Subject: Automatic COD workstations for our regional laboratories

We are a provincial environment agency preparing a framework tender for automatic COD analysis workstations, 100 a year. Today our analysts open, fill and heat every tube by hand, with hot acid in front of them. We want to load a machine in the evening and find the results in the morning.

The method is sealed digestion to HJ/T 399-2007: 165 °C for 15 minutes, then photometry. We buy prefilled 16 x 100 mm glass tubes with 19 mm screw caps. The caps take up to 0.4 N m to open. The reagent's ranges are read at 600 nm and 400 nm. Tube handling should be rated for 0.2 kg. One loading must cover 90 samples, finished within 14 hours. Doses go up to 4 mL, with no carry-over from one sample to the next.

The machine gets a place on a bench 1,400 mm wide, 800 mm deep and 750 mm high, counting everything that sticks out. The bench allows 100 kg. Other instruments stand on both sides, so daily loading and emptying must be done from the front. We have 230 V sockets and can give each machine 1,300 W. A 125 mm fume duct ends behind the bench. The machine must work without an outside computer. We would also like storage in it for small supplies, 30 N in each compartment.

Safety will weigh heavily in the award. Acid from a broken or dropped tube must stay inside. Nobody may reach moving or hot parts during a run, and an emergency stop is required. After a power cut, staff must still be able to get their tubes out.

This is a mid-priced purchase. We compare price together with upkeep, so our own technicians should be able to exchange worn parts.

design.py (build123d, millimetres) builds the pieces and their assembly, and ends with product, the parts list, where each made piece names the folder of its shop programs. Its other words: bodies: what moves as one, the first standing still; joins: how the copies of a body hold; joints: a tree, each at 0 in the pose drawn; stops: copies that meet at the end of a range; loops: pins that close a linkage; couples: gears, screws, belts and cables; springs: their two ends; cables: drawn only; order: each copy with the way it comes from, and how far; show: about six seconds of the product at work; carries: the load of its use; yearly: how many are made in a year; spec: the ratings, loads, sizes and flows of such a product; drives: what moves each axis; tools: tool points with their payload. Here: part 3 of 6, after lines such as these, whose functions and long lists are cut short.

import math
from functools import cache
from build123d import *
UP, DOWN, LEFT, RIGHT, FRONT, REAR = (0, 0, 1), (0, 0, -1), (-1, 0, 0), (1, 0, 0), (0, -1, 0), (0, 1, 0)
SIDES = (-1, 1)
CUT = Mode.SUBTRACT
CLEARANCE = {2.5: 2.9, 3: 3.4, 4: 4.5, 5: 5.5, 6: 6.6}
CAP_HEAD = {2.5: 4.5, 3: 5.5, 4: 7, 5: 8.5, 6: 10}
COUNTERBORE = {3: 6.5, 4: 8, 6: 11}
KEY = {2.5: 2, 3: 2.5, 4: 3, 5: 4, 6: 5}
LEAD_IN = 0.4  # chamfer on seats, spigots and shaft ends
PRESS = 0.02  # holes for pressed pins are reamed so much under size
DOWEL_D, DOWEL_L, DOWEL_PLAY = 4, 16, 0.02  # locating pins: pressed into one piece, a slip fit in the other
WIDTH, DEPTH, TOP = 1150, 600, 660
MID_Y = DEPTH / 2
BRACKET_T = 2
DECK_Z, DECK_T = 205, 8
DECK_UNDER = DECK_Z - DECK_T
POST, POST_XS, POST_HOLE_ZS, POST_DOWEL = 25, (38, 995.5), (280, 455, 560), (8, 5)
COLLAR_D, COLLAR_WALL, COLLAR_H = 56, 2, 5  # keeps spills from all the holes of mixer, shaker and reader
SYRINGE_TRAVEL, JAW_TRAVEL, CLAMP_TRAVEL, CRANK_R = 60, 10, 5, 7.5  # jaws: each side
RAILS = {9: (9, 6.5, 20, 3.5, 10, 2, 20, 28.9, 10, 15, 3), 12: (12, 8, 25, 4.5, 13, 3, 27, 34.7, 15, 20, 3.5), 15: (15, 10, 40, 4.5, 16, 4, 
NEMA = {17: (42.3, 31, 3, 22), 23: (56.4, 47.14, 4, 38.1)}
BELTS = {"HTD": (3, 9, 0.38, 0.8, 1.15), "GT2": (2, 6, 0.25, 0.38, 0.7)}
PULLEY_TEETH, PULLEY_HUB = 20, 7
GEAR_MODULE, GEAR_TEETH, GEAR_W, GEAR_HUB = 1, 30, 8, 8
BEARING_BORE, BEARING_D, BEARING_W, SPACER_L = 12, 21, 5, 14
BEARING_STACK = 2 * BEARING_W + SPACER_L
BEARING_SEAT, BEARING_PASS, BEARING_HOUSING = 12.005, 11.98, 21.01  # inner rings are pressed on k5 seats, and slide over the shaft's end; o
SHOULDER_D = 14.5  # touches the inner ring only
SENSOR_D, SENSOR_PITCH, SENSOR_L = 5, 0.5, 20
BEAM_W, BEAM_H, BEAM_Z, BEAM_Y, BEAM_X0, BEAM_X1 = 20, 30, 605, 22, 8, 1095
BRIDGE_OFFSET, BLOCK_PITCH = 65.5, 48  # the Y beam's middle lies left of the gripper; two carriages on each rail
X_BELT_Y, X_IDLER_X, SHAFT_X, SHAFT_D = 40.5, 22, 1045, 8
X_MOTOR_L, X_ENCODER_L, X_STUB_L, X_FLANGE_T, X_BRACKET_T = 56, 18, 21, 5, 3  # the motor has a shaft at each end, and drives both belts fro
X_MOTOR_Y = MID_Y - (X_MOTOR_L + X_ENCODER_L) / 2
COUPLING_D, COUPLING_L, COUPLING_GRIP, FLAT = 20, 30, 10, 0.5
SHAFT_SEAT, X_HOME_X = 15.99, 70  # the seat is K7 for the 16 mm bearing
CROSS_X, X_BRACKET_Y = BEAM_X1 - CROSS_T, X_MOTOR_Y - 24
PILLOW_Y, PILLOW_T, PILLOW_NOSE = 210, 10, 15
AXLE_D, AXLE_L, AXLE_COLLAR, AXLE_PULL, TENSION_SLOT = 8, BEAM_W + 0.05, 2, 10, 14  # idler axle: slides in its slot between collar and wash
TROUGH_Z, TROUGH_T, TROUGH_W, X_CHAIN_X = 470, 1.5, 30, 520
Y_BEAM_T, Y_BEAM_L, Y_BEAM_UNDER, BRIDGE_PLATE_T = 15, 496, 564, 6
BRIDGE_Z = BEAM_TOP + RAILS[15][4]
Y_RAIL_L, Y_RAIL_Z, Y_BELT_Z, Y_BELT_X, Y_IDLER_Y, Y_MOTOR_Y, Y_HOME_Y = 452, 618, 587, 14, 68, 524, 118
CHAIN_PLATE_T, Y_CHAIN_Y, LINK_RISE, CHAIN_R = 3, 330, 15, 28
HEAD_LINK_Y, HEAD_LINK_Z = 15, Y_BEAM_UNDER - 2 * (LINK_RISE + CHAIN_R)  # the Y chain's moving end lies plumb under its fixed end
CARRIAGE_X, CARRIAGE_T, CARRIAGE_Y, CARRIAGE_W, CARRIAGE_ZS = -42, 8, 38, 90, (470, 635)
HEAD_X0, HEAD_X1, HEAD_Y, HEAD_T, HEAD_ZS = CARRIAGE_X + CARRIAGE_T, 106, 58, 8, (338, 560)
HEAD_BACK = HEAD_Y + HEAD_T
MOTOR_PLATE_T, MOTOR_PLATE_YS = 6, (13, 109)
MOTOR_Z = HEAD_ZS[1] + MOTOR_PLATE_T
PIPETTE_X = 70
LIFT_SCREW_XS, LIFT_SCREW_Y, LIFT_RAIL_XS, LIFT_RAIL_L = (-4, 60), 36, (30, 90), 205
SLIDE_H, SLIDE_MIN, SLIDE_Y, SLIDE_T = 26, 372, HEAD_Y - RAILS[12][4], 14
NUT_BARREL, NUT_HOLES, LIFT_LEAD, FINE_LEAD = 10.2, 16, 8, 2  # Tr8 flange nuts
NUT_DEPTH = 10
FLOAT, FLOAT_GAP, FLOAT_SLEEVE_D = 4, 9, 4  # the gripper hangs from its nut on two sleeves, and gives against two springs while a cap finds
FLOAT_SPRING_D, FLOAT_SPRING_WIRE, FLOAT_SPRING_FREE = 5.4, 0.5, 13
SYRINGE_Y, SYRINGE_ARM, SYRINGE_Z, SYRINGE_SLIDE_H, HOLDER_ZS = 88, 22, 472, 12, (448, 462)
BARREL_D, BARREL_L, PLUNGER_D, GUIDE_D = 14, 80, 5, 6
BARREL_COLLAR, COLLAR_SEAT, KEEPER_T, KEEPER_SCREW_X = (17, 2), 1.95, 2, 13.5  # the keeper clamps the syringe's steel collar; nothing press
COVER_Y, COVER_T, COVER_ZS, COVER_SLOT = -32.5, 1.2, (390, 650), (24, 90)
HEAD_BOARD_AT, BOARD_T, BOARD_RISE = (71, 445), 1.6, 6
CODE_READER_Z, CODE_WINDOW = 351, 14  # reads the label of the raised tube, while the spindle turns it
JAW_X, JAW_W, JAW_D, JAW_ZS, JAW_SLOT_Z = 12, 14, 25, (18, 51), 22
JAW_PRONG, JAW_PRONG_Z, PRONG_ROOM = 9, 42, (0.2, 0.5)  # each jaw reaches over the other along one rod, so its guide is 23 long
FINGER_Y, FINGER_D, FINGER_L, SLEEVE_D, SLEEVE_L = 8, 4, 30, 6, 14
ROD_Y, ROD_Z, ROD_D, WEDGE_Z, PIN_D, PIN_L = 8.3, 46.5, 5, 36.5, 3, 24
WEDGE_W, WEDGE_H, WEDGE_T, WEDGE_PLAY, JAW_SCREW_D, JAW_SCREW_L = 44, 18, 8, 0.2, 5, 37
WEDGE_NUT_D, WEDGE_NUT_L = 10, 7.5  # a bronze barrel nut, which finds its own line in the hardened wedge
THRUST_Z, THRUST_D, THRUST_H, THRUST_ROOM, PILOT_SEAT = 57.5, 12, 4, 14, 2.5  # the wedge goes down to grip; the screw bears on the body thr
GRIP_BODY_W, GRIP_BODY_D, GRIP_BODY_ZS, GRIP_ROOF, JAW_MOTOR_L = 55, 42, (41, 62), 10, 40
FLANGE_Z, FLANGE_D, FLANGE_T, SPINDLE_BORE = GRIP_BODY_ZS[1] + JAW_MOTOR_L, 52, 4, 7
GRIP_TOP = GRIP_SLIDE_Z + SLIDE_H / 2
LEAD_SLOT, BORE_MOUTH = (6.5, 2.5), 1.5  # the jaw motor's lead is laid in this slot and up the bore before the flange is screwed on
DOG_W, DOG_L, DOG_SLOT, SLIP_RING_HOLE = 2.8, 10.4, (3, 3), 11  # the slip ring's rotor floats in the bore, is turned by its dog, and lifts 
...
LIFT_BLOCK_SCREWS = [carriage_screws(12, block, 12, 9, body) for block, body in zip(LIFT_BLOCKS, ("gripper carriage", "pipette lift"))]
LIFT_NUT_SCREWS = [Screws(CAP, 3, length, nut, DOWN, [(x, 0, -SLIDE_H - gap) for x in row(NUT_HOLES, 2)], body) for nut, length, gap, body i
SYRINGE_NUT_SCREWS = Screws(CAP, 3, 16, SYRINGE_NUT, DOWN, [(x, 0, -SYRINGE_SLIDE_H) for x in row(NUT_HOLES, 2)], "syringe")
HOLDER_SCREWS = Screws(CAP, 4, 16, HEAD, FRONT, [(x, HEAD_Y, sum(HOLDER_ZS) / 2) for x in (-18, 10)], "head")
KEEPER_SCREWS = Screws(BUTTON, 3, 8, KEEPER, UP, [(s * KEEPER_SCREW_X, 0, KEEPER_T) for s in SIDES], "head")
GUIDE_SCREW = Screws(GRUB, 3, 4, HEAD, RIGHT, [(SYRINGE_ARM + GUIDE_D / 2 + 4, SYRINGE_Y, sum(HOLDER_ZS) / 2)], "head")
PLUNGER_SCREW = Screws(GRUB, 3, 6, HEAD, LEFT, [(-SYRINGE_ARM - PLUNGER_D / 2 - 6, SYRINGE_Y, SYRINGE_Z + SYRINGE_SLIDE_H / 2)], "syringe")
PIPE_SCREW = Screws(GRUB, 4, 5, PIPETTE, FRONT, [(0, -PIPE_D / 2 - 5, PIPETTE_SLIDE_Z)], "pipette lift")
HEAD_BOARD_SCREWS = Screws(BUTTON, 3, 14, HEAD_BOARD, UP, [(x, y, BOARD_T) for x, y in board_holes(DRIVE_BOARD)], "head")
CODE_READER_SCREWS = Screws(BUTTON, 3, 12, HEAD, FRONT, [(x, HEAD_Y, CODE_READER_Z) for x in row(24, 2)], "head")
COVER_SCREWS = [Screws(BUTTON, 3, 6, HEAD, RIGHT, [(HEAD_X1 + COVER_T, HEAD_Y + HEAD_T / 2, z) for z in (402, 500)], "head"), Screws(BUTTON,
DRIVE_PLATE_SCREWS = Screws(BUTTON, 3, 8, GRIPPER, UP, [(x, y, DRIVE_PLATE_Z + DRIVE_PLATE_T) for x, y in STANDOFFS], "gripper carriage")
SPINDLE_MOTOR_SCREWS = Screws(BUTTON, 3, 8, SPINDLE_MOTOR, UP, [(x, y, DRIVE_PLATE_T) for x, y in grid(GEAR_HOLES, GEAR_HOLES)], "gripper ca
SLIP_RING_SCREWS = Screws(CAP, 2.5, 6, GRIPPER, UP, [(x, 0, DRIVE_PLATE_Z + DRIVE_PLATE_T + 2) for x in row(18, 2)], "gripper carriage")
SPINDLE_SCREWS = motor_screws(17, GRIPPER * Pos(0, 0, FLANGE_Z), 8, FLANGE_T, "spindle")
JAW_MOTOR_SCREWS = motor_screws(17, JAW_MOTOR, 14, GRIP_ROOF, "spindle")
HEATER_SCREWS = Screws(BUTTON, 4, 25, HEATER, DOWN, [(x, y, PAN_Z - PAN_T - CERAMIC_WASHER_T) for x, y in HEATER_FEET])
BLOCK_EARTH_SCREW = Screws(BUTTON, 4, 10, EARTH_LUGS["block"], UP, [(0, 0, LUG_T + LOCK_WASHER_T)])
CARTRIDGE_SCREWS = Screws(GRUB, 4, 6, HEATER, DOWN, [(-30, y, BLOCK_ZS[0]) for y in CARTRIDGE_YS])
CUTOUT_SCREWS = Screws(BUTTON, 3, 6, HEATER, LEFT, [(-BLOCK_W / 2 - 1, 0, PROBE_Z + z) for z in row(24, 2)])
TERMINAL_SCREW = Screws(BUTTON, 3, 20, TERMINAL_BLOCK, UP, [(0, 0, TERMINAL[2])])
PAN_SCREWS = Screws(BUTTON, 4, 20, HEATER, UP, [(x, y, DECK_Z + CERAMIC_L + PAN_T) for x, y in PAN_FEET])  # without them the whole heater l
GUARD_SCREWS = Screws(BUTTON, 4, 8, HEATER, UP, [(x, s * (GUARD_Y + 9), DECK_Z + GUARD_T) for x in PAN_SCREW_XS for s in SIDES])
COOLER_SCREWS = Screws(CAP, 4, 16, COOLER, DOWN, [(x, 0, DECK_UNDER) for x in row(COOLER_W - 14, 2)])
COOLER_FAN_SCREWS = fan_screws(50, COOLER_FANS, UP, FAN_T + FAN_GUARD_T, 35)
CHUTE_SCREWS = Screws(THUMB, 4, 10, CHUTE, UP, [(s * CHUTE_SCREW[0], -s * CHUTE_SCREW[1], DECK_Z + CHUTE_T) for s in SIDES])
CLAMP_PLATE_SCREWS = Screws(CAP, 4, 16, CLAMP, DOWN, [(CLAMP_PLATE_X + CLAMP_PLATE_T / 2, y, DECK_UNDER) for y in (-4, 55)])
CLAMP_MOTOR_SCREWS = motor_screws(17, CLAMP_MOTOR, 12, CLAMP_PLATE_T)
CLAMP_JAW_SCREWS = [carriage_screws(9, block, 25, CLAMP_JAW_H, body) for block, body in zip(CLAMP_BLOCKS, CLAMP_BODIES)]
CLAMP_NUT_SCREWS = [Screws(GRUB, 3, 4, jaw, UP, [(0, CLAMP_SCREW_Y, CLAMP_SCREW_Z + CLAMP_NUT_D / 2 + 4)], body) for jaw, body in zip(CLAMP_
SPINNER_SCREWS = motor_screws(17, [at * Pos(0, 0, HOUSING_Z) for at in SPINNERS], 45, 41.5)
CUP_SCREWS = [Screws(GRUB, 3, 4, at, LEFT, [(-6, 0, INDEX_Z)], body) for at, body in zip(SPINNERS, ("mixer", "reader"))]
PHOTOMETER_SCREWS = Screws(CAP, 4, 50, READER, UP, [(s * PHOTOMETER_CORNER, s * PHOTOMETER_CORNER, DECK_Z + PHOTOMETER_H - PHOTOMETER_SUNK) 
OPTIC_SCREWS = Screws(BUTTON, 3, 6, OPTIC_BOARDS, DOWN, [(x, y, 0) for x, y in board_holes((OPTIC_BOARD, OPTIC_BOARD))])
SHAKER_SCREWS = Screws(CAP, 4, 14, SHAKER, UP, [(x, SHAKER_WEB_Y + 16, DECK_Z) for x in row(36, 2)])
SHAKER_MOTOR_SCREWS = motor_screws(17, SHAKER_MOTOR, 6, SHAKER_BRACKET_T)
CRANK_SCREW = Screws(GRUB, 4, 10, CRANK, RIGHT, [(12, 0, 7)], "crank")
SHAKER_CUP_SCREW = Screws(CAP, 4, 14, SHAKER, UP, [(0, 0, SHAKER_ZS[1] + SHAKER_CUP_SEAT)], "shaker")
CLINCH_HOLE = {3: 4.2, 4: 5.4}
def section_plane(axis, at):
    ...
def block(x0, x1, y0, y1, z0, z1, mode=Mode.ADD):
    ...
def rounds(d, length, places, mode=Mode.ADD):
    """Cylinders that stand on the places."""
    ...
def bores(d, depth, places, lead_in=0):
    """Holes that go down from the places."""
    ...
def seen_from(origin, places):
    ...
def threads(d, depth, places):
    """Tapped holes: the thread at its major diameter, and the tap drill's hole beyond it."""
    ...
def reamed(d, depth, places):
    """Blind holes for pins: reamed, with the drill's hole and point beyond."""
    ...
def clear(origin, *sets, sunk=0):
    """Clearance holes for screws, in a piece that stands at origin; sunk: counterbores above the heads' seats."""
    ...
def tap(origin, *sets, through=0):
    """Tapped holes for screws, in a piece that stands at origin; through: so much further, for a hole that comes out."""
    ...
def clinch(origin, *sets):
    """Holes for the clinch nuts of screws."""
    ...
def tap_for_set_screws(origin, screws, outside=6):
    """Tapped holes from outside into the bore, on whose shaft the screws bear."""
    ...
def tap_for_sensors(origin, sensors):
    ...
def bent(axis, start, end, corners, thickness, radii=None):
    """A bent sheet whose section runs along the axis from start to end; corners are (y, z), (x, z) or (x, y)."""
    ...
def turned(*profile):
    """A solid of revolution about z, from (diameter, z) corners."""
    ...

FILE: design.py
def make_bearing_block():  # it is lined up on the shaft, within the play of its screws
    with BuildPart() as piece:
        block(-PILLOW_NOSE, CROSS_X - SHAFT_X, -BEAM_H / 2, BEAM_H / 2, -PILLOW_T, 0)
        fillet(piece.edges().filter_by(Axis.Z).group_by(Axis.X)[0], 8)
        bores(SHAFT_SEAT, PILLOW_T, [Pos()], LEAD_IN)  # flanged bearing F688
        tap(PILLOWS[0], PILLOW_SCREWS)
    return piece.part


def make_x_motor_bracket():
    with BuildPart() as bracket:
        bent("Z", BEAM_Z - 32, BEAM_Z + 32, [(CROSS_X, X_MOTOR_Y - 40), (CROSS_X, X_MOTOR_Y), (SHAFT_X - 32, X_MOTOR_Y)], X_BRACKET_T)
        rounds(NEMA[23][3] + 0.4, X_BRACKET_T, [X_MOTOR], CUT)
        clear(CABINET, X_BRACKET_SCREWS, X_MOTOR_SCREWS)
    return bracket.part


def make_chain_trough():
    x0, x1, y0, under = POST_XS[0] + POST / 2, POST_XS[1] - POST / 2, DEPTH - BEAM_Y - TROUGH_W / 2, TROUGH_Z - TROUGH_T
    with BuildPart() as trough:
        bent("Y", y0 + 2, y0 + TROUGH_W - 2, [(x1, TROUGH_Z - 23), (x1, TROUGH_Z), (x0, TROUGH_Z), (x0, TROUGH_Z - 23)], TROUGH_T)
        bent("X", x0 + 12, x1 - 70, [(y0 - 1, TROUGH_Z + 14), (y0 - 1, under), (y0 + TROUGH_W - 2, under)], TROUGH_T)
        clear(CABINET, TROUGH_SCREWS)
        clinch(CABINET, LINK_SCREWS[0])
    return trough.part


def make_bridge_plate():
    half, stem, y0, y1, y2 = BLOCK_PITCH / 2 + 21, 16, BEAM_Y - 18, BEAM_Y + 22, 104
    with BuildPart() as plate:
        with BuildSketch(Plane.XY.offset(BRIDGE_Z)) as outline:
            Polygon((-half, y0), (half, y0), (half, y1), (stem, y1), (stem, y2), (-stem, y2), (-stem, y1), (-half, y1), align=None)
            fillet(outline.vertices(), 6)
        extrude(amount=BRIDGE_PLATE_T)
        clear(BRIDGE, X_BLOCK_SCREWS, sunk=2)
        clear(BRIDGE, X_CLAMP_SCREWS, Y_BEAM_SCREWS)
    return plate.part


def belt_radius(kind, teeth=PULLEY_TEETH):
    return teeth * BELTS[kind][0] / (2 * math.pi)


X_BELT_BACK = BEAM_Z + belt_radius("HTD") + BELTS["HTD"][3]


def make_belt_block():
    with BuildPart() as piece:
        block(-20, 20, X_BELT_Y - 2, X_BELT_Y + 11, X_BELT_BACK, BRIDGE_Z)
        clear(BRIDGE, X_CLAMP_SCREWS)
    return piece.part


def make_y_beam():
    with BuildPart() as beam:
        block(-Y_BEAM_T / 2, Y_BEAM_T / 2, MID_Y - Y_BEAM_L / 2, MID_Y + Y_BEAM_L / 2, Y_BEAM_UNDER, BRIDGE_Z)
        with BuildSketch(Plane.YZ), Locations((Y_IDLER_Y, Y_BELT_Z)):
            SlotOverall(TENSION_SLOT, AXLE_D + 0.1)
        extrude(amount=Y_BEAM_T / 2, both=True, mode=CUT)
        rounds(NEMA[17][3] + 0.1, Y_BEAM_T, seen_from(BRIDGE, [Y_MOTOR]), CUT)
        bores(CLEARANCE[4], Y_IDLER_Y - MID_Y + Y_BEAM_L / 2, seen_from(BRIDGE, Y_TENSION_SCREW.places))
        clear(BRIDGE, Y_MOTOR_SCREWS, sunk=8)
        tap(BRIDGE, Y_RAIL_SCREWS, Y_BEAM_SCREWS, CHAIN_PLATE_SCREWS, LINK_SCREWS[2])
        threads(4, 7, seen_from(BRIDGE, BUFFERS[4:6]))
        tap_for_sensors(BRIDGE, SENSORS[1:2])
    return beam.part


def make_chain_plate():
    y = DEPTH - BEAM_Y
    with BuildPart() as plate:
        with BuildSketch(Plane.XY.offset(Y_BEAM_UNDER)) as outline:
            Polygon((-8, 460), (8, 460), (8, y - 11), (60, y - 11), (60, y + 11), (-8, y + 11), align=None)
            fillet(outline.vertices(), 4)
        extrude(amount=-CHAIN_PLATE_T)
        clear(BRIDGE, CHAIN_PLATE_SCREWS)
        tap(BRIDGE, LINK_SCREWS[1], through=1)
    return plate.part


# Head: behind and under its cover


def make_y_carriage():
    with BuildPart() as plate:
        block(CARRIAGE_X, HEAD_X0, CARRIAGE_Y - CARRIAGE_W / 2, CARRIAGE_Y + CARRIAGE_W / 2, *CARRIAGE_ZS)
        fillet(plate.edges().filter_by(Axis.X), 3)
        clear(HEAD, Y_BLOCK_SCREWS, sunk=4)
        clear(HEAD, Y_CLAMP_SCREWS, HEAD_SCREWS)
        rounds(DOWEL_D + DOWEL_PLAY, CARRIAGE_T, seen_from(HEAD, HEAD_DOWELS), CUT)
        tap(HEAD, CHAIN_BRACKET_SCREWS, COVER_SCREWS[1], through=5)
    return plate.part


def make_chain_bracket():
    under = HEAD_LINK_Z - BRACKET_T
    with BuildPart() as bracket:
        bent("Y", HEAD_LINK_Y - 4, HEAD_LINK_Y + 32, [(-BRIDGE_OFFSET - 11, under), (CARRIAGE_X, under), (CARRIAGE_X, HEAD_LINK_Z + 20)], BRACKET_T)
        clear(HEAD, CHAIN_BRACKET_SCREWS)
        tap(HEAD, LINK_SCREWS[3], through=1)
    return bracket.part

def make_head_plate():
    with BuildPart() as plate:
        block(HEAD_X0, HEAD_X1, HEAD_Y, HEAD_BACK, *HEAD_ZS)
        with BuildSketch(section_plane("Y", HEAD_Y)), Locations((60, 455)):
            RectangleRounded(26, 150, 8)
        extrude(amount=-HEAD_T, mode=CUT)
        bores(CODE_WINDOW, HEAD_T, [seat((0, HEAD_Y, CODE_READER_Z), FRONT)])
        clear(HEAD, HOLDER_SCREWS, CODE_READER_SCREWS)
        tap(HEAD, LIFT_RAIL_SCREWS, HEAD_BOARD_SCREWS, through=4)
        tap(HEAD, HEAD_SCREWS, MOTOR_PLATE_SCREWS, COVER_SCREWS[0])
        reamed(DOWEL_D - PRESS, DOWEL_L / 2, seen_from(HEAD, HEAD_DOWELS))
        bores(4, HEAD_T, seen_from(HEAD, BUFFERS[6:8]))
    return plate.part


def make_motor_plate():
    with BuildPart() as plate:
        with BuildSketch(Plane.XY.offset(HEAD_ZS[1])) as outline:
            Polygon((HEAD_X0, MOTOR_PLATE_YS[0]), (HEAD_X1, MOTOR_PLATE_YS[0]), (HEAD_X1, HEAD_BACK + 2), (34, HEAD_BACK + 2), (34, MOTOR_PLATE_YS[1]), (HEAD_X0, MOTOR_PLATE_YS[1]), align=None)
            fillet(outline.vertices(), 6)
            Circle(GEAR_MODULE * GEAR_TEETH / 2 + 2.5, mode=CUT)  # room for the spindle's gear, with the gripper raised
        extrude(amount=MOTOR_PLATE_T)
        rounds(NEMA[17][3] + 0.1, MOTOR_PLATE_T, seen_from(HEAD, HEAD_MOTORS), CUT)
        bores(GUIDE_D + 0.05, MOTOR_PLATE_T, [Pos(SYRINGE_ARM, SYRINGE_Y, MOTOR_Z)])
        clear(HEAD, HEAD_MOTOR_SCREWS, MOTOR_PLATE_SCREWS)
        bores(4, MOTOR_PLATE_T, seen_from(HEAD, BUFFERS[8:11]))
        tap_for_sensors(HEAD, SENSORS[2:5])
    return plate.part


def make_head_cover():
    x0, x1, y = CARRIAGE_X - COVER_T, HEAD_X1 + COVER_T, COVER_Y - COVER_T
    with BuildPart() as cover:
        bent("Z", *COVER_ZS, [(x0 + 2 * COVER_T, y), (x1, y), (x1, HEAD_BACK + 2)], COVER_T)
        bent("Z", COVER_ZS[0], HEAD_ZS[1], [(x0, 8), (x0, y), (0, y)], COVER_T)
        with BuildSketch(section_plane("Y", y)), Locations((LIFT_RAIL_XS[0], 535)):
            RectangleRounded(*COVER_SLOT, 4)
        extrude(amount=-COVER_T, mode=CUT)
        clear(HEAD, *COVER_SCREWS)
    return cover.part


def make_gripper_slide():
    with BuildPart() as slide:
        with BuildSketch(Plane.XY.offset(GRIP_TOP)) as outline:
            Polygon((GRIP_SLIDE_X, GRIP_SLIDE_Y), (15, GRIP_SLIDE_Y), (15, SLIDE_Y - SLIDE_T), (45, SLIDE_Y - SLIDE_T), (45, SLIDE_Y), (GRIP_SLIDE_X, SLIDE_Y), align=None)
            fillet(outline.vertices().filter_by_position(Axis.X, GRIP_SLIDE_X - 1, 20), 5.5)
        extrude(amount=-SLIDE_H)
        top = Pos(0, 0, GRIP_TOP)
        bores(BEARING_HOUSING, BEARING_STACK, [top], LEAD_IN)
        bores(18.5, SLIDE_H, [top])
        nut = [top * Pos(LIFT_SCREW_XS[0], LIFT_SCREW_Y, 0)]
        bores(NUT_BARREL + 0.2, NUT_DEPTH - FLOAT_GAP + FLOAT, nut)  # its floor ends the float
        bores(8.5, SLIDE_H, nut)
        bores(FLOAT_SLEEVE_D + 0.1, SLIDE_H, seen_from(GRIPPER, FLOAT_SEATS))
        bores(SENSOR_D, SLIDE_H, [top * Pos(0, INDEX_Y, 0)])
        threads(3, 7, [top * Pos(x, y, 0) for x, y in STANDOFFS])
        clear(GRIPPER, LIFT_BLOCK_SCREWS[0], sunk=8)
    return slide.part


def make_float_spring():
    return make_ring(FLOAT_SPRING_D - 2 * FLOAT_SPRING_WIRE, FLOAT_SPRING_D, FLOAT_GAP)


def make_pipette_slide():
    top, x0, x1, y = Pos(0, 0, PIPETTE_SLIDE_Z + SLIDE_H / 2), 47 - PIPETTE_X, 105 - PIPETTE_X, SLIDE_Y - SLIDE_T
    with BuildPart() as slide:
        with BuildSketch(Plane(top)) as outline:
            Polygon((-7, -10), (6, -10), (6, y), (x1, y), (x1, SLIDE_Y), (x0, SLIDE_Y), (x0, y - 4), (-7, y - 4), align=None)
            fillet(outline.vertices().filter_by_position(Axis.X, x0 - 1, 10), 5.5)
        extrude(amount=-SLIDE_H)
        bores(PIPE_D + 0.05, SLIDE_H, [top], LEAD_IN)
        bores(NUT_BARREL + 0.2, SLIDE_H, seen_from(PIPETTE, LIFT_NUTS[1:]), LEAD_IN)
        clear(PIPETTE, LIFT_NUT_SCREWS[1])
        clear(PIPETTE, LIFT_BLOCK_SCREWS[1], sunk=8)
        tap_for_set_screws(PIPETTE, PIPE_SCREW)
    return slide.part


def make_bearing_spacer():
    with BuildPart() as spacer:
        turned((18.5, 0), (BEARING_D - 0.1, 0), (BEARING_D - 0.1, SPACER_L), (18.5, SPACER_L))
    return spacer.part


def make_inner_spacer():  # carries the press's force from one inner ring to the other, past the balls
    return make_ring(BEARING_BORE + 0.1, SHOULDER_D, SPACER_L)


def make_spindle():  # pressed into its bearings by the flange's rim, with a tube on the upper inner ring
    top, shoulder = SPINDLE_TOP, GRIP_TOP - BEARING_STACK
    with BuildPart() as spindle:
        turned((SPINDLE_BORE + 2 * BORE_MOUTH, FLANGE_Z), (FLANGE_D, FLANGE_Z), (FLANGE_D, FLANGE_Z + FLANGE_T), (17, FLANGE_Z + FLANGE_T), (17, shoulder - 1), (SHOULDER_D, shoulder - 1), (SHOULDER_D, shoulder),
               (BEARING_SEAT, shoulder), (BEARING_SEAT, GRIP_TOP), (BEARING_PASS, GRIP_TOP + 1), (BEARING_PASS, top - LEAD_IN), (BEARING_PASS - 2 * LEAD_IN, top), (SPINDLE_BORE, top), (SPINDLE_BORE, FLANGE_Z + BORE_MOUTH))
        block(-LEAD_SLOT[0] / 2, LEAD_SLOT[0] / 2, 0, FLANGE_D / 2, FLANGE_Z, FLANGE_Z + LEAD_SLOT[1], CUT)
        block(-BEARING_BORE, BEARING_BORE, -BEARING_BORE, FLAT - BEARING_BORE / 2, SPINDLE_FLAT_Z - SPINDLE_FLAT_L / 2, SPINDLE_FLAT_Z + SPINDLE_FLAT_L / 2, CUT)  # the gear's set screw is keyed in this flat both ways
        block(-BEARING_BORE, BEARING_BORE, -DOG_SLOT[0] / 2, DOG_SLOT[0] / 2, top - DOG_SLOT[1], top, CUT)
        bores(INDEX_HOLE, FLANGE_T, [Pos(0, INDEX_Y, FLANGE_Z + FLANGE_T)])
        clear(GRIPPER, SPINDLE_SCREWS)
    return spindle.part


def make_bearing_retainer():
    with BuildPart() as plate:
        with BuildSketch(Plane.XY.offset(GRIP_TOP)):
            with Locations((GRIP_SLIDE_X, GRIP_SLIDE_Y)):
                RectangleRounded(37, 40, 4, align=Align.MIN)
            Circle(9.5, mode=CUT)
            with Locations((0, GRIP_SLIDE_Y)):  # an open notch round the index sensor's lead
                SlotCenterToCenter(2 * (INDEX_Y - GRIP_SLIDE_Y), SENSOR_D + 3, rotation=90, mode=CUT)
            with Locations(*STANDOFFS):
                Circle(CLEARANCE[3] / 2, mode=CUT)
        extrude(amount=RETAINER_T)
    return plate.part


def make_drive_plate():
    with BuildPart() as plate:
        with BuildSketch(Plane.XY.offset(DRIVE_PLATE_Z)):
            with Locations((GRIP_SLIDE_X, GRIP_SLIDE_Y)):
                RectangleRounded(66, 37.5, 4, align=Align.MIN)
            Circle(SLIP_RING_HOLE / 2, mode=CUT)
            with Locations(SPINDLE_MOTOR_XY):
                Circle((GEAR_BOSS + 0.1) / 2, mode=CUT)
        extrude(amount=DRIVE_PLATE_T)
        clear(GRIPPER, DRIVE_PLATE_SCREWS, SPINDLE_MOTOR_SCREWS)
        tap(GRIPPER, SLIP_RING_SCREWS, through=1)
    return plate.part


def make_gripper_body():
    half, room = GRIP_BODY_D / 2, JAW_X + JAW_TRAVEL / 2 + JAW_W / 2
    with BuildPart() as body:
        block(-GRIP_BODY_W / 2, GRIP_BODY_W / 2, -half, half, *GRIP_BODY_ZS)
        chamfer(body.edges().filter_by(Axis.Z), 8)  # it turns past the lift's screw
        block(-room, room, -half, half, GRIP_BODY_ZS[0], GRIP_BODY_ZS[1] - GRIP_ROOF, CUT)
        bores(NEMA[17][3] + 0.1, PILOT_SEAT, [Pos(0, 0, GRIP_BODY_ZS[1])], LEAD_IN)
        bores(CLEARANCE[JAW_SCREW_D], GRIP_ROOF, [Pos(0, 0, GRIP_BODY_ZS[1])])
        bores(THRUST_ROOM, GRIP_ROOF, [Pos(0, 0, THRUST_Z)])  # for the thrust bearing F5-12M, and a socket on its nut
        bores(ROD_D - PRESS, GRIP_BODY_W, [seat((GRIP_BODY_W / 2, s * ROD_Y, ROD_Z), RIGHT) for s in SIDES])
        clear(GRIPPER, JAW_MOTOR_SCREWS)
    return body.part


def make_wedge():
    with BuildPart() as wedge:
        with BuildSketch(Plane.XZ), Locations((0, WEDGE_Z)):
            RectangleRounded(WEDGE_W, WEDGE_H, 2)
            Circle(WEDGE_NUT_D / 2 + 0.1, mode=CUT)
            for s in SIDES:
                with Locations((s * JAW_X, 0)):
                    SlotCenterToCenter(JAW_TRAVEL * math.sqrt(2) + 0.4, PIN_D + WEDGE_PLAY, rotation=-45 * s, mode=CUT)
        extrude(amount=WEDGE_T / 2, both=True)
        bores(CLEARANCE[JAW_SCREW_D], WEDGE_H, [Pos(0, 0, WEDGE_Z + WEDGE_H / 2)])
    return wedge.part


def make_wedge_nut():
    with BuildPart() as nut:
        Cylinder(WEDGE_NUT_D / 2, WEDGE_NUT_L)
        bores(JAW_SCREW_D, WEDGE_NUT_D + 2, [seat((WEDGE_NUT_D / 2 + 1, 0, 0), RIGHT)])
    return nut.part


def make_jaw():
    half, cheek = JAW_W / 2, WEDGE_T / 2 + 0.1
    with BuildPart() as jaw:
        block(-half, half, -JAW_D / 2, JAW_D / 2, *JAW_ZS)
        block(-half, half, -cheek, cheek, JAW_SLOT_Z, JAW_ZS[1], CUT)
        block(-half - JAW_PRONG, -half, -JAW_D / 2, -cheek, JAW_PRONG_Z, JAW_ZS[1])
        block(-half, JAW_PRONG - half + PRONG_ROOM[0], cheek, JAW_D / 2, JAW_PRONG_Z - PRONG_ROOM[1], JAW_ZS[1], CUT)  # room for the other jaw's prong
        bores(ROD_D + 0.05, JAW_W + JAW_PRONG, [seat((half, s * ROD_Y, ROD_Z), RIGHT) for s in SIDES])
        bores(PIN_D - PRESS, JAW_D, [seat((0, JAW_D / 2, WEDGE_Z), REAR)])
        reamed(FINGER_D - PRESS, FINGER_L - JAW_ZS[0], [seat((0, s * FINGER_Y, JAW_ZS[0]), DOWN) for s in SIDES])
    return jaw.part


def make_pipette_tube():
    with BuildPart() as tube:
        turned((PIPE_BORE, PIPE_ZS[0]), (PIPE_D, PIPE_ZS[0]), (PIPE_D, PIPE_ZS[1]), (PIPE_BORE, PIPE_ZS[1]))
        threads(5, 6, [Pos(0, 0, PIPE_ZS[1])])
    return tube.part


def make_tip_cone():
    with BuildPart() as cone:
        turned((2.5, 0), (CONE_END_D - 2 * LEAD_IN, 0), (CONE_END_D, LEAD_IN), (CONE_D, CONE_TAPER), (CONE_D, CONE_L), (PIPE_D + 0.1 + 2 * LEAD_IN, CONE_L), (PIPE_D + 0.1, CONE_L - LEAD_IN), (PIPE_D + 0.1, PIPE_ZS[0]), (2.5, PIPE_ZS[0]))
    return cone.part


def make_syringe_slide():
    top = Pos(0, SYRINGE_Y, SYRINGE_Z + SYRINGE_SLIDE_H)
    with BuildPart() as slide:
        with BuildSketch(Plane(top)):
            RectangleRounded(2 * SYRINGE_ARM + 18, 24, 3)
        extrude(amount=-SYRINGE_SLIDE_H)
        bores(NUT_BARREL + 0.2, SYRINGE_SLIDE_H, [top], LEAD_IN)
        bores(GUIDE_D + 0.1, SYRINGE_SLIDE_H, [top * Pos(SYRINGE_ARM, 0, 0)])
        bores(PLUNGER_D + 0.1, SYRINGE_SLIDE_H, [top * Pos(-SYRINGE_ARM, 0, 0)])
        clear(HEAD, SYRINGE_NUT_SCREWS)
        tap_for_set_screws(HEAD, PLUNGER_SCREW)
    return slide.part


def make_syringe_holder():
    top, height = Pos(0, SYRINGE_Y, HOLDER_ZS[1]), HOLDER_ZS[1] - HOLDER_ZS[0]
    with BuildPart() as holder:
        block(-SYRINGE_ARM - KEEPER_SCREW_X - 4.5, SYRINGE_ARM + 8, HEAD_BACK, SYRINGE_Y + 12, *HOLDER_ZS)
        fillet(holder.edges().filter_by(Axis.Z).group_by(Axis.Y)[-1], 4)
        with BuildSketch(Plane(top)), Locations((-SYRINGE_ARM, 10)):  # open to the rear, so the syringe is changed in place
            SlotCenterToCenter(20, BARREL_D + 0.3, rotation=90)
        extrude(amount=-height, mode=CUT)
        bores(BARREL_COLLAR[0] + 0.1, COLLAR_SEAT, [top * Pos(-SYRINGE_ARM, 0, 0)])
        bores(GUIDE_D + 0.05, height, [top * Pos(SYRINGE_ARM, 0, 0)])
        tap(HEAD, HOLDER_SCREWS, KEEPER_SCREWS)
        tap_for_set_screws(HEAD, GUIDE_SCREW)
    return holder.part


def make_syringe_keeper():
    with BuildPart() as keeper:
        with BuildSketch():
            RectangleRounded(2 * KEEPER_SCREW_X + 9, 22, 3)
            with Locations((0, -10)):
                SlotCenterToCenter(20, PLUNGER_D + 2, rotation=90, mode=CUT)
        extrude(amount=KEEPER_T)
        clear(KEEPER, KEEPER_SCREWS)
    return keeper.part


# Stations


def make_heater_block():
    left = -BLOCK_W / 2
    with BuildPart() as piece:
        block(left, -left, -BLOCK_L / 2, BLOCK_L / 2, *BLOCK_ZS)
        with BuildSketch(Plane.XY.offset(BLOCK_ZS[1])):
            RectangleRounded(BLOCK_W - 2 * BLOCK_RIM, BLOCK_L - 2 * BLOCK_RIM, 7)
        extrude(amount=-BLOCK_BASIN, mode=CUT)
        bores(WELL_D, WELL_DEPTH, [Pos(x, y, BLOCK_ZS[1] - BLOCK_BASIN) for x, y in grid(*WELL_GRID)], 0.8)
        bores(CARTRIDGE_D + 0.1, CARTRIDGE_L + 4, [seat((left, y, CARTRIDGE_Z), LEFT) for y in CARTRIDGE_YS])
        threads(6, 18, [seat((left, y, PROBE_Z), LEFT) for y in PROBE_YS])
        tap(HEATER, HEATER_SCREWS, CUTOUT_SCREWS, TERMINAL_SCREW, BLOCK_EARTH_SCREW)
        tap_for_set_screws(HEATER, CARTRIDGE_SCREWS)
    return piece.part


def make_heater_kerb():  # one of two halves
    (x0, x1), half = KERB_XS, (DECK_T + KERB_H) / 2
    with BuildPart() as kerb:
        bent("Z", -half, half, [(x0, 0), (x0, KERB_Y), (x1, KERB_Y), (x1, 0)], KERB_T)
    return kerb.part


def make_heater_pan():
    y, floor, flange = PAN_Y, PAN_Z - PAN_T, DECK_Z + CERAMIC_L
    with BuildPart() as pan:
        bent("X", *JACKET_XS, [(-y - PAN_FLANGE, flange), (-y - PAN_T, flange), (-y - PAN_T, floor), (y + PAN_T, floor), (y + PAN_T, flange), (y + PAN_FLANGE, flange)], PAN_T)
        bores(GLAND_D + 0.3, PAN_T, seen_from(HEATER, GLANDS))
        clear(HEATER, HEATER_SCREWS, PAN_SCREWS)
    return pan.part


def make_pan_end():
    with BuildPart() as end:
        with BuildSketch(Plane.YZ):
            RectangleRounded(2 * (PAN_Y + PAN_T), DECK_Z + CERAMIC_L - PAN_Z + 2 * PAN_T, 2 * PAN_T, align=(Align.CENTER, Align.MIN))
        extrude(amount=PAN_T)
    return end.part


def make_heater_guard():
    y, top, x0, x1 = GUARD_Y, JACKET_TOP, KERB_XS[0] - KERB_T - 1, KERB_XS[1] + KERB_T + 1
    with BuildPart() as guard:
        bent("X", x0 + 1, x1 - 1, [(-y - PAN_FLANGE, DECK_Z), (-y, DECK_Z), (-y, top), (y, top), (y, DECK_Z), (y + PAN_FLANGE, DECK_Z)], GUARD_T)
        bent("Y", 1 - y, y - 1, [(x0, DECK_Z + 1), (x0, top), (x1, top), (x1, DECK_Z + 1)], GUARD_T)
        bores(WELL_D + 2, GUARD_T, [Pos(x, y, top + GUARD_T) for x, y in grid(*WELL_GRID)])
        clear(HEATER, GUARD_SCREWS)
    return guard.part


def make_cooling_rack():
    top = DECK_Z + COOLER_H
    with BuildPart() as rack:
        block(-COOLER_W / 2, COOLER_W / 2, *COOLER_YS, DECK_Z, top)
        with BuildSketch(section_plane("Y", COOLER_YS[0])), Locations((0, DECK_Z + COOLER_H / 2)):  # the air crosses the tubes; the floor is closed
            RectangleRounded(*COOLER_WINDOW, 7)
        extrude(amount=COOLER_YS[0] - COOLER_YS[1], mode=CUT)
        bores(TUBE_HOLE, COOLER_H - 5, [Pos(x, y, top) for x, y in grid(*COOLER_GRID)], 0.8)
        tap(COOLER, COOLER_SCREWS, COOLER_FAN_SCREWS)
    return rack.part


def make_tip_chute():
    x, foot = CHUTE_W / 2, CHUTE_W / 2 + CHUTE_T + CHUTE_FOOT
    with BuildPart() as chute:
        bent("Y", -CHUTE_L / 2, CHUTE_L / 2, [(-foot, DECK_Z), (-x, DECK_Z), (-x, CHUTE_TOP), (x, CHUTE_TOP), (x, DECK_Z), (foot, DECK_Z)], CHUTE_T)
        for s in SIDES:
            block(s * (foot - 13), s * foot, 0, -s * (CHUTE_SCREW[1] + 7), DECK_Z, DECK_Z + CHUTE_T)  # ears for the thumb screws
            with BuildSketch(Plane.XY.offset(CHUTE_TOP)):  # a keyhole: its narrow end strips the tip, which falls free into the bin
                with Locations((s * KEYHOLE[0], s * KEYHOLE[1])):
                    Circle(10)
                with Locations((s * KEYHOLE[0] / 2, s * KEYHOLE[1])):
                    SlotCenterToCenter(KEYHOLE[0], CONE_D + 0.8)
            extrude(amount=CHUTE_T, mode=CUT)
        clear(CHUTE, CHUTE_SCREWS)
    return chute.part


def make_catch_cup():
    (bottom, top), (well, deep) = CATCH_ZS, CATCH_WELL
    with BuildPart() as cup:
        turned((0, bottom), (CATCH_D, bottom), (CATCH_D, DECK_Z), (CATCH_D + 3, DECK_Z), (CATCH_D + 3, top), (TUBE_D + 7, top), (TUBE_D + 4, top - 1.5), (TUBE_D + 4, CATCH_SEAT_Z), (well, CATCH_SEAT_Z), (well, CATCH_SEAT_Z - deep), (0, CATCH_SEAT_Z - deep))
    return cup.part


def make_clamp_plate():
    with BuildPart() as plate:
        block(CLAMP_PLATE_X, CLAMP_PLATE_X + CLAMP_PLATE_T, -10, 61, DECK_Z, CLAMP_SCREW_Z + 21)
        fillet(plate.edges().filter_by(Axis.X).group_by(Axis.Z)[-1], 4)
        rounds(NEMA[17][3] + 0.1, CLAMP_PLATE_T, seen_from(CLAMP, [CLAMP_MOTOR]), CUT)
        clear(CLAMP, CLAMP_MOTOR_SCREWS)
        tap(CLAMP, CLAMP_PLATE_SCREWS)
        tap_for_sensors(CLAMP, SENSORS[5:6])
    return plate.part


PAD_CENTRE = CLAMP_X - CLAMP_TRAVEL + PAD_SQUEEZE  # the tube's axis, from the middle of a jaw whose pad just touches


def make_clamp_jaw():
    with BuildPart() as jaw:
        with BuildSketch(Plane.XY.offset(CLAMP_JAW_Z)):
            with Locations((0, 20.5)):
                RectangleRounded(CLAMP_JAW_W, 67, 2)
            with Locations((-PAD_CENTRE, 0), (PAD_CENTRE, 0)):  # a seat on each side, so one jaw serves left and right
                Circle(TUBE_D / 2 + PAD_T, mode=CUT)
        extrude(amount=CLAMP_JAW_H)
        bores(CLAMP_NUT_D + 0.05, CLAMP_JAW_W, [seat((CLAMP_JAW_W / 2, CLAMP_SCREW_Y, CLAMP_SCREW_Z), RIGHT)])
        clear(CLAMP_JAWS[0], CLAMP_JAW_SCREWS[0])
        tap_for_set_screws(CLAMP_JAWS[0], CLAMP_NUT_SCREWS[0])
    return jaw.part


def make_spinner_housing():
    floor, pilot = DECK_UNDER - BEARING_STACK, NEMA[17][3] + 0.1
    with BuildPart() as housing:
        turned((pilot + 2 * LEAD_IN, HOUSING_Z), (HOUSING_D, HOUSING_Z), (HOUSING_D, DECK_UNDER), (BEARING_HOUSING + 2 * LEAD_IN, DECK_UNDER), (BEARING_HOUSING, DECK_UNDER - LEAD_IN), (BEARING_HOUSING, floor),
               (18.5, floor), (18.5, HOUSING_Z + 2.5), (pilot, HOUSING_Z + 2.5), (pilot, HOUSING_Z + LEAD_IN))
        clear(MIXER, SPINNER_SCREWS)
        reamed(DOWEL_D + DOWEL_PLAY, DOWEL_L / 2 + 1, seen_from(READER, READER_DOWELS))
        tap_for_sensors(MIXER, SENSORS[7:8])
    return housing.part


def groove_and_vent(rim, x=0):
    """For the O-ring that grips the tube, and for the air under the tube. The tall cups hold a spill below their vents; the reader's drains into its dish."""
    rounds(RING_GROOVE[0], RING_GROOVE[2], [Pos(x, 0, rim - RING_GROOVE[1])], CUT)
    bores(2, CUP_D / 2, [seat((x + CUP_D / 2, 0, rim - RING_GROOVE[1] - 3), RIGHT)])

def spinner_cup(top, throw=0, foot=False):  # pressed into its bearings before the motor is fitted, with a tube under the lower inner ring
    end, lower, rim = INDEX_Z - 4, DECK_UNDER - BEARING_STACK, DECK_Z + 0.5
    with BuildPart() as cup:
        turned((0, end), (BEARING_PASS - 2 * LEAD_IN, end), (BEARING_PASS, end + LEAD_IN), (BEARING_PASS, lower - 1), (BEARING_SEAT, lower), (BEARING_SEAT, DECK_UNDER), (SHOULDER_D, DECK_UNDER), (SHOULDER_D, rim), (0, rim))
        rounds(CUP_D, top - rim, [Pos(throw, 0, rim)])
        if foot:
            rounds(CUP_FOOT_D, DISH_ZS[0] - rim, [Pos(0, 0, rim)])
        bores(CUP_BORE, top - CUP_FLOOR_Z, [Pos(throw, 0, top)], 1.5)
        groove_and_vent(top, throw)
        bores(MOTOR_BORE, CUP_SHAFT_L, [seat((0, 0, end), DOWN)])
        bores(MOTOR_BORE - 0.2, CUP_SHAFT_L + 1, [seat((0, 0, end), DOWN)])
        tap_for_set_screws(MIXER, CUP_SCREWS[0])
    return cup.part


def make_mixer_cup():
    return spinner_cup(MIXER_TOP, MIXER_THROW)


def make_reader_cup():
    return spinner_cup(READER_TOP, foot=True)


def make_reader_dish():
    bore, inside, (bottom, top) = CUP_D - DISH_GRIP, DISH_D - 2 * DISH_WALL, DISH_ZS
    return make_turned((bore + 2 * LEAD_IN, bottom), (DISH_D, bottom), (DISH_D, top), (inside, top), (inside, bottom + DISH_FLOOR), (bore, bottom + DISH_FLOOR), (bore, bottom + LEAD_IN))


def make_photometer_body():
    half, under = PHOTOMETER_W / 2, [seat((0, 0, DECK_Z), DOWN)]
    with BuildPart() as body:
        block(-half, half, -half, half, DECK_Z, DECK_Z + PHOTOMETER_H)
        fillet(body.edges().filter_by(Axis.Z), 3)
        bores(TUBE_HOLE, PHOTOMETER_H, [Pos(0, 0, DECK_Z + PHOTOMETER_H)], 0.8)
        bores(TUBE_D + 3, PHOTOMETER_H - PHOTOMETER_GUIDE, under)
        bores(DISH_D + 3, READER_TOP + 1.5 - DECK_Z, under)
        bores(COLLAR_D + 1, COLLAR_H + 0.5, under)
        reamed(DOWEL_D + DOWEL_PLAY, DOWEL_L / 2 + 1, [place * Rot(180, 0, 0) for place in seen_from(READER, PHOTOMETER_DOWELS)])
        for s in SIDES:
            with BuildSketch(Plane.YZ.offset(s * half)), Locations((0, OPTIC_Z)):  # dark rooms behind the boards
                RectangleRounded(DARK_ROOM, DARK_ROOM, 5)
            extrude(amount=-DARK_ROOM_DEPTH * s, mode=CUT)
        bores(4, PHOTOMETER_W, [seat((half, 0, z), RIGHT) for z in BEAM_ZS])
        bores(FILTER_D + 0.2, FILTER_T, seen_from(READER, FILTERS))
        clear(READER, PHOTOMETER_SCREWS, sunk=PHOTOMETER_SUNK)
        tap(READER, OPTIC_SCREWS)
    return body.part


def make_shaker_bracket():
    t = SHAKER_BRACKET_T
    with BuildPart() as bracket:
        bent("X", -SHAKER_W / 2, SHAKER_W / 2, [(-12, SHAKER_FOOT_Z), (SHAKER_WEB_Y + t, SHAKER_FOOT_Z), (SHAKER_WEB_Y + t, DECK_UNDER - t), (SHAKER_WEB_Y + 26, DECK_UNDER - t)], t)
        rounds(NEMA[17][3] + 0.4, t, seen_from(SHAKER, [SHAKER_MOTOR]), CUT)
        bores(SHAKER_ROD_D + 0.3, t, [Pos(s * SHAKER_ROD_X, 0, SHAKER_FOOT_Z + t) for s in SIDES])
        clear(SHAKER, SHAKER_MOTOR_SCREWS)
        clinch(SHAKER, SHAKER_SCREWS)
        tap_for_sensors(SHAKER, SENSORS[6:7])
    return bracket.part


def make_shaker_slide():
    with BuildPart() as slide:
        block(-SHAKER_W / 2, SHAKER_W / 2, -SHAKER_D / 2, SHAKER_D / 2, *SHAKER_ZS)
        fillet(slide.edges().filter_by(Axis.Z), 3)
        bores(SHAKER_ROD_D + 0.1, SHAKER_ZS[1] - SHAKER_ZS[0], [Pos(s * SHAKER_ROD_X, 0, SHAKER_ZS[1]) for s in SIDES], LEAD_IN)
        with BuildSketch(section_plane("Y", SHAKER_D / 2)), Locations((0, CRANK_Z - CRANK_R)):
            SlotCenterToCenter(2 * CRANK_R + 1, ROLLER_D + 0.1)
        extrude(amount=6, mode=CUT)
        tap(SHAKER, SHAKER_CUP_SCREW)
    return slide.part


def make_crank():
    length = CRANK_YS[1] - CRANK_YS[0]
    with BuildPart() as crank:
        turned((MOTOR_BORE, 0), (CRANK_D, 0), (CRANK_D, length), (MOTOR_BORE, length))
        bores(PIN_D - PRESS, length, [Pos(-CRANK_R, 0, length)])
        tap_for_set_screws(CRANK, CRANK_SCREW)
    return crank.part


def make_shaker_cup():
    with BuildPart() as cup:
        turned((CLEARANCE[4], 0), (CUP_D, 0), (CUP_D, SHAKER_CUP_H), (CUP_BORE + 3, SHAKER_CUP_H), (CUP_BORE, SHAKER_CUP_H - 1.5), (CUP_BORE, SHAKER_CUP_FLOOR),
               (COUNTERBORE[4], SHAKER_CUP_FLOOR), (COUNTERBORE[4], SHAKER_CUP_SEAT), (CLEARANCE[4], SHAKER_CUP_SEAT))
        groove_and_vent(SHAKER_CUP_H)
    return cup.part


def rack_plate(width, thickness, handles=False):
    with BuildSketch() as outline:
        RectangleRounded(width, RACK_L + 2 * RACK_GRIP * handles, 3)
        with GridLocations(width, RACK_TAB_PITCH, 2, RACK_TABS):
            Rectangle(2 * RACK_SIDE_T, RACK_TAB_L + 0.3, mode=CUT)
        if handles:
            with Locations(*[(0, s * (HORN_Y - RACK_GRIP_T - HAND_SLOT / 2)) for s in SIDES]):
                SlotOverall(width - 20, HAND_SLOT, mode=CUT)
    extrude(outline.sketch, amount=thickness)


def rack_pin_holes(width):
    """A hole and an open slot, so that the plastic can grow."""
    with BuildSketch() as holes:
        with Locations((width / 4, -RACK_PIN_Y)):
            Circle((RACK_PIN_D + 0.3) / 2)
        with Locations((0, RACK_L / 2)):
            SlotCenterToCenter(2 * (RACK_L / 2 - RACK_PIN_Y + 2), RACK_PIN_D + 0.3, rotation=90)
    extrude(holes.sketch, amount=RACK_FLOOR_T, mode=CUT)


def make_rack_floor():
    with BuildPart() as floor:
        rack_plate(RACK_W, RACK_FLOOR_T)
        bores(TUBE_HOLE, RACK_SEAT, [Pos(x, y, RACK_FLOOR_T) for x, y in grid(*RACK_GRID)])
        rack_pin_holes(RACK_W)
    return floor.part


def make_rack_top():
    with BuildPart() as top:
        rack_plate(RACK_W, RACK_TOP_T, handles=True)
        bores(TUBE_HOLE, RACK_TOP_T, [Pos(x, y, RACK_TOP_T) for x, y in grid(*RACK_GRID)])
    return top.part


def make_tip_rack_floor():
    with BuildPart() as floor:
        rack_plate(TIP_RACK_W, RACK_FLOOR_T)
        rack_pin_holes(TIP_RACK_W)
    return floor.part


def make_tip_rack_top():
    with BuildPart() as top:
        rack_plate(TIP_RACK_W, RACK_TOP_T, handles=True)
        bores(12.6, RACK_TOP_T, [Pos(x, y, RACK_TOP_T) for x, y in grid(*TIP_GRID)])
    return top.part


def make_rack_side():
    half, under = RACK_L / 2 - 3, RACK_SIDE_H - HORN_H
    with BuildPart() as side:
        with BuildSketch(Plane.YZ) as outline:
            Polygon((-half, 0), (half, 0), (half, under), (HORN_Y, under), (HORN_Y, RACK_SIDE_H), (-HORN_Y, RACK_SIDE_H), (-HORN_Y, under), (-half, under), align=None)
            fillet(outline.vertices().filter_by_position(Axis.X, -half, half).group_by(Axis.Y)[-1], 8)
            with Locations((0, RACK_SIDE_H / 2)):
                with GridLocations(RACK_TAB_PITCH, 1, RACK_TABS, 1):
                    Rectangle(RACK_TAB_L, RACK_SIDE_H + 2 * RACK_TOP_T)
                with GridLocations(RACK_TAB_PITCH, 1, RACK_TABS - 1, 1):
                    RectangleRounded(*RACK_WINDOW, 10, mode=CUT)
            with Locations(*[(s * HORN_Y, RACK_SIDE_H - HORN_H / 2) for s in SIDES]):  # for the grips' tenons
                Rectangle(2 * RACK_GRIP_T, RACK_TAB_L + 0.3, mode=CUT)
        extrude(amount=RACK_SIDE_T / 2, both=True)
    return side.part


def rack_grip(width):
    with BuildPart() as grip:
        with BuildSketch(Plane.XZ), Locations((0, -HORN_H / 2)):
            Rectangle(width - 2 * RACK_SIDE_T, HORN_H)
            Rectangle(width, RACK_TAB_L)
        extrude(amount=RACK_GRIP_T / 2, both=True)
    return grip.part


def make_rack_grip():
    return rack_grip(RACK_W)


def make_tip_rack_grip():
    return rack_grip(TIP_RACK_W)


def bare_board(size):
    with BuildPart() as board:
        with BuildSketch():
            Rectangle(*size)
            with Locations(*board_holes(size)):
                Circle(1.6, mode=CUT)
        extrude(amount=BOARD_T)
    return board.part


def make_drive_board():
    return bare_board(DRIVE_BOARD)


def make_control_board():
    return bare_board(CONTROL_BOARD)


def make_emitter_board():
    return bare_board((OPTIC_BOARD, OPTIC_BOARD))


def make_detector_board():
    return bare_board((OPTIC_BOARD, OPTIC_BOARD))


# Bought parts, drawn to their catalogue sizes


@cache
def make_screw(standard, d, length):
    head = {CAP: d, BUTTON: 0.55 * d, GRUB: 0, HEX: 0.7 * d, THUMB: 2.4 * d}[standard]
    key = KEY[d] if standard == CAP else 0.5 * d + 0.5 * (standard == BUTTON)
    shank = [(0, -length), (0.77 * d, -length), (d, 0.12 * d - length), (d, 0)]
    with BuildPart() as screw:
        if standard == CAP:
            turned(*shank, (CAP_HEAD[d], 0), (CAP_HEAD[d], head), (0, head))
        elif standard == BUTTON:
            turned(*shank, (1.9 * d, 0), (1.9 * d, 0.15 * head), (1.5 * d, 0.7 * head), (0.85 * d, head), (0, head))
        elif standard == THUMB:
            turned(*shank, (2 * d, 0), (2 * d, 1.5 * d), (4 * d, 1.5 * d), (4 * d, head), (0, head))
        else:
            turned(*shank, (0, 0))
        if standard == HEX:
            hexagon(1.75 * d, 0, head)
        elif standard != THUMB:
            hexagon(key, head - 0.5 * d, head, CUT)
    return screw.part


def hexagon(across, z0, z1, mode=Mode.ADD):
    with BuildSketch(Plane.XY.offset(z0)) as flats:
        RegularPolygon(across / 2, 6, major_radius=False)
    extrude(flats.sketch, amount=z1 - z0, mode=mode)


def make_nut(d, across, height):
    with BuildPart() as nut:
        hexagon(across, 0, height)
        bores(d, height, [Pos(0, 0, height)])
    return nut.part


def make_turned(*profile):
    with BuildPart() as piece:
        turned(*profile)
    return piece.part


def make_ring(bore, d, length):
    return make_turned((bore, 0), (d, 0), (d, length), (bore, length))


def make_clinch_nut(d, body, height):
    return make_turned((d, -0.9), (CLINCH_HOLE[d], -0.9), (CLINCH_HOLE[d], 0), (body, 0), (body, height), (d, height))


def make_dowel(d, length):
    return make_turned((0, 0), (0.8 * d, 0), (d, 0.1 * d), (d, length - 0.1 * d), (0.8 * d, length), (0, length))


def make_o_ring():
    with BuildPart() as ring:
        Torus((RING_BORE + RING_CORD) / 2, RING_CORD / 2)
    return ring.part


def make_standoff():
    with BuildPart() as post:
        hexagon(5.5, 0, STANDOFF_L)
        rounds(3, 8, [Pos(0, 0, -8)])
        bores(3, 7, [Pos(0, 0, STANDOFF_L)])
    return post.part


def rail_section(size, play):
    w, h = RAILS[size][0] / 2 + play, RAILS[size][1]
    with BuildSketch(Plane.YZ) as section:
        half = [(w, -play), (w, 0.45 * h), (w - 0.08 * size, 0.58 * h), (w - 0.08 * size, 0.68 * h), (w, 0.8 * h), (w, h + play)]
        Polygon(*half, *[(-y, z) for y, z in half[::-1]], align=None)
    return section.sketch


def make_rail(size, length):
    with BuildPart() as rail:
        extrude(rail_section(size, 0), amount=length / 2, both=True)
        with Locations(*[(x, 0, RAILS[size][1]) for x in rail_holes(size, length)]):
            CounterBoreHole(1.75, 3, RAILS[size][3], RAILS[size][1])
    return rail.part


def make_carriage(size):
    top, gap, width, length, along, across, depth = RAILS[size][4:]
    with BuildPart() as carriage:
        block(-0.32 * length, 0.32 * length, -width / 2, width / 2, gap, top)
        block(-length / 2, length / 2, 0.5 - width / 2, width / 2 - 0.5, gap, top - 0.6)  # end caps with wipers
        extrude(rail_section(size, 0.1), amount=length, both=True, mode=CUT)
        bores(3, depth, [Pos(x, y, top) for x, y in grid(along, across)])
    return carriage.part


def make_stepper(size, length, shaft, encoder=0, brake=0, tapped_back=False):
    """A stepper's case: its flange lies on z = 0, encoder and brake sit behind, and its socket looks to -y."""
    side, pitch, thread, pilot = NEMA[size]
    with BuildPart() as case:
        block(-side / 2, side / 2, -side / 2, side / 2, -length, 0)
        chamfer(case.edges().filter_by(Axis.Z), side / 20)
        with BuildSketch(Plane.XY.offset(-8)):  # the laminations lie a little deeper than the end caps
            Rectangle(side + 2, side + 2)
            RectangleRounded(side - 0.6, side - 0.6, side / 6, mode=CUT)
        extrude(amount=16 - length, mode=CUT)
        rounds(pilot, 2, [Pos()])
        block(-7, 7, -side / 2 - 4, 0, 1 - length, 7 - length)
        if brake:
            rounds(side - 2, brake, [Pos(0, 0, -length - brake)])
        if encoder:
            block(-19, 19, -19, 19, -length - brake - encoder, -length - brake)
        corners = [Pos(x, y, 0) for x, y in grid(pitch, pitch)]
        if size == 23:  # plain holes in the flange, with room behind them for the screws' heads; the shaft goes through
            bores(shaft + 0.1, length + encoder + 2, [Pos(0, 0, 2)])
            bores(5.1, X_FLANGE_T, corners)
            bores(9.6, length, [corner * Pos(0, 0, -X_FLANGE_T) for corner in corners])
        else:
            bores(shaft + 0.1, length - 2, [Pos(0, 0, 2)])
            bores(thread, 4.5, corners)
        if tapped_back:  # the rear cap holds the encoder, and is tapped too
            bores(thread, 4.5, [corner * seat((0, 0, -length), DOWN) for corner in corners])
    return case.part


def make_motor_shaft(d, length, inside, flat=True):
    """A motor's shaft or lead screw; the flat looks to +x."""
    with BuildPart() as shaft:
        turned((0, -inside), (d, -inside), (d, length - LEAD_IN), (d - 2 * LEAD_IN, length), (0, length))
        if flat:
            block(d / 2 - FLAT, d, -d, d, 4, length, CUT)
    return shaft.part


def make_x_motor_shaft():
    end = -X_MOTOR_L - X_ENCODER_L - X_STUB_L
    with BuildPart() as shaft:
        add(make_motor_shaft(SHAFT_D, X_STUB_L, -end))
        block(SHAFT_D / 2 - FLAT, SHAFT_D, -SHAFT_D, SHAFT_D, end, end + 15, CUT)
    return shaft.part


def make_coupling():
    half, waist = COUPLING_L / 2, COUPLING_L / 2 - COUPLING_GRIP
    with BuildPart() as coupling:
        turned((SHAFT_D, -half), (COUPLING_D, -half), (COUPLING_D, -waist), (COUPLING_D - 2, -waist), (COUPLING_D - 2, waist), (COUPLING_D, waist), (COUPLING_D, half), (SHAFT_D, half))
        tap_for_set_screws(COUPLINGS[0], COUPLING_SCREWS)
    return coupling.part


def make_flange_nut():
    with BuildPart() as nut:
        turned((8.1, -NUT_DEPTH), (NUT_BARREL, -NUT_DEPTH), (NUT_BARREL, 0), (21.8, 0), (21.8, 3.5), (NUT_BARREL, 3.5), (NUT_BARREL, 5), (8.1, 5))
        bores(3, 3.5, [Pos(x, 0, 3.5) for x in row(NUT_HOLES, 2)])
    return nut.part


def make_spindle_motor():
    with BuildPart() as motor:
        turned((0, -74), (26, -74), (28, -73), (28, -30), (27, -30), (27, -29), (28, -29), (28, 0), (GEAR_BOSS, 0), (GEAR_BOSS, 2), (GEAR_SHAFT_D + 0.1, 2), (GEAR_SHAFT_D + 0.1, -20), (0, -20))
        bores(3, 5, [Pos(x, y, 0) for x, y in grid(GEAR_HOLES, GEAR_HOLES)])
    return motor.part
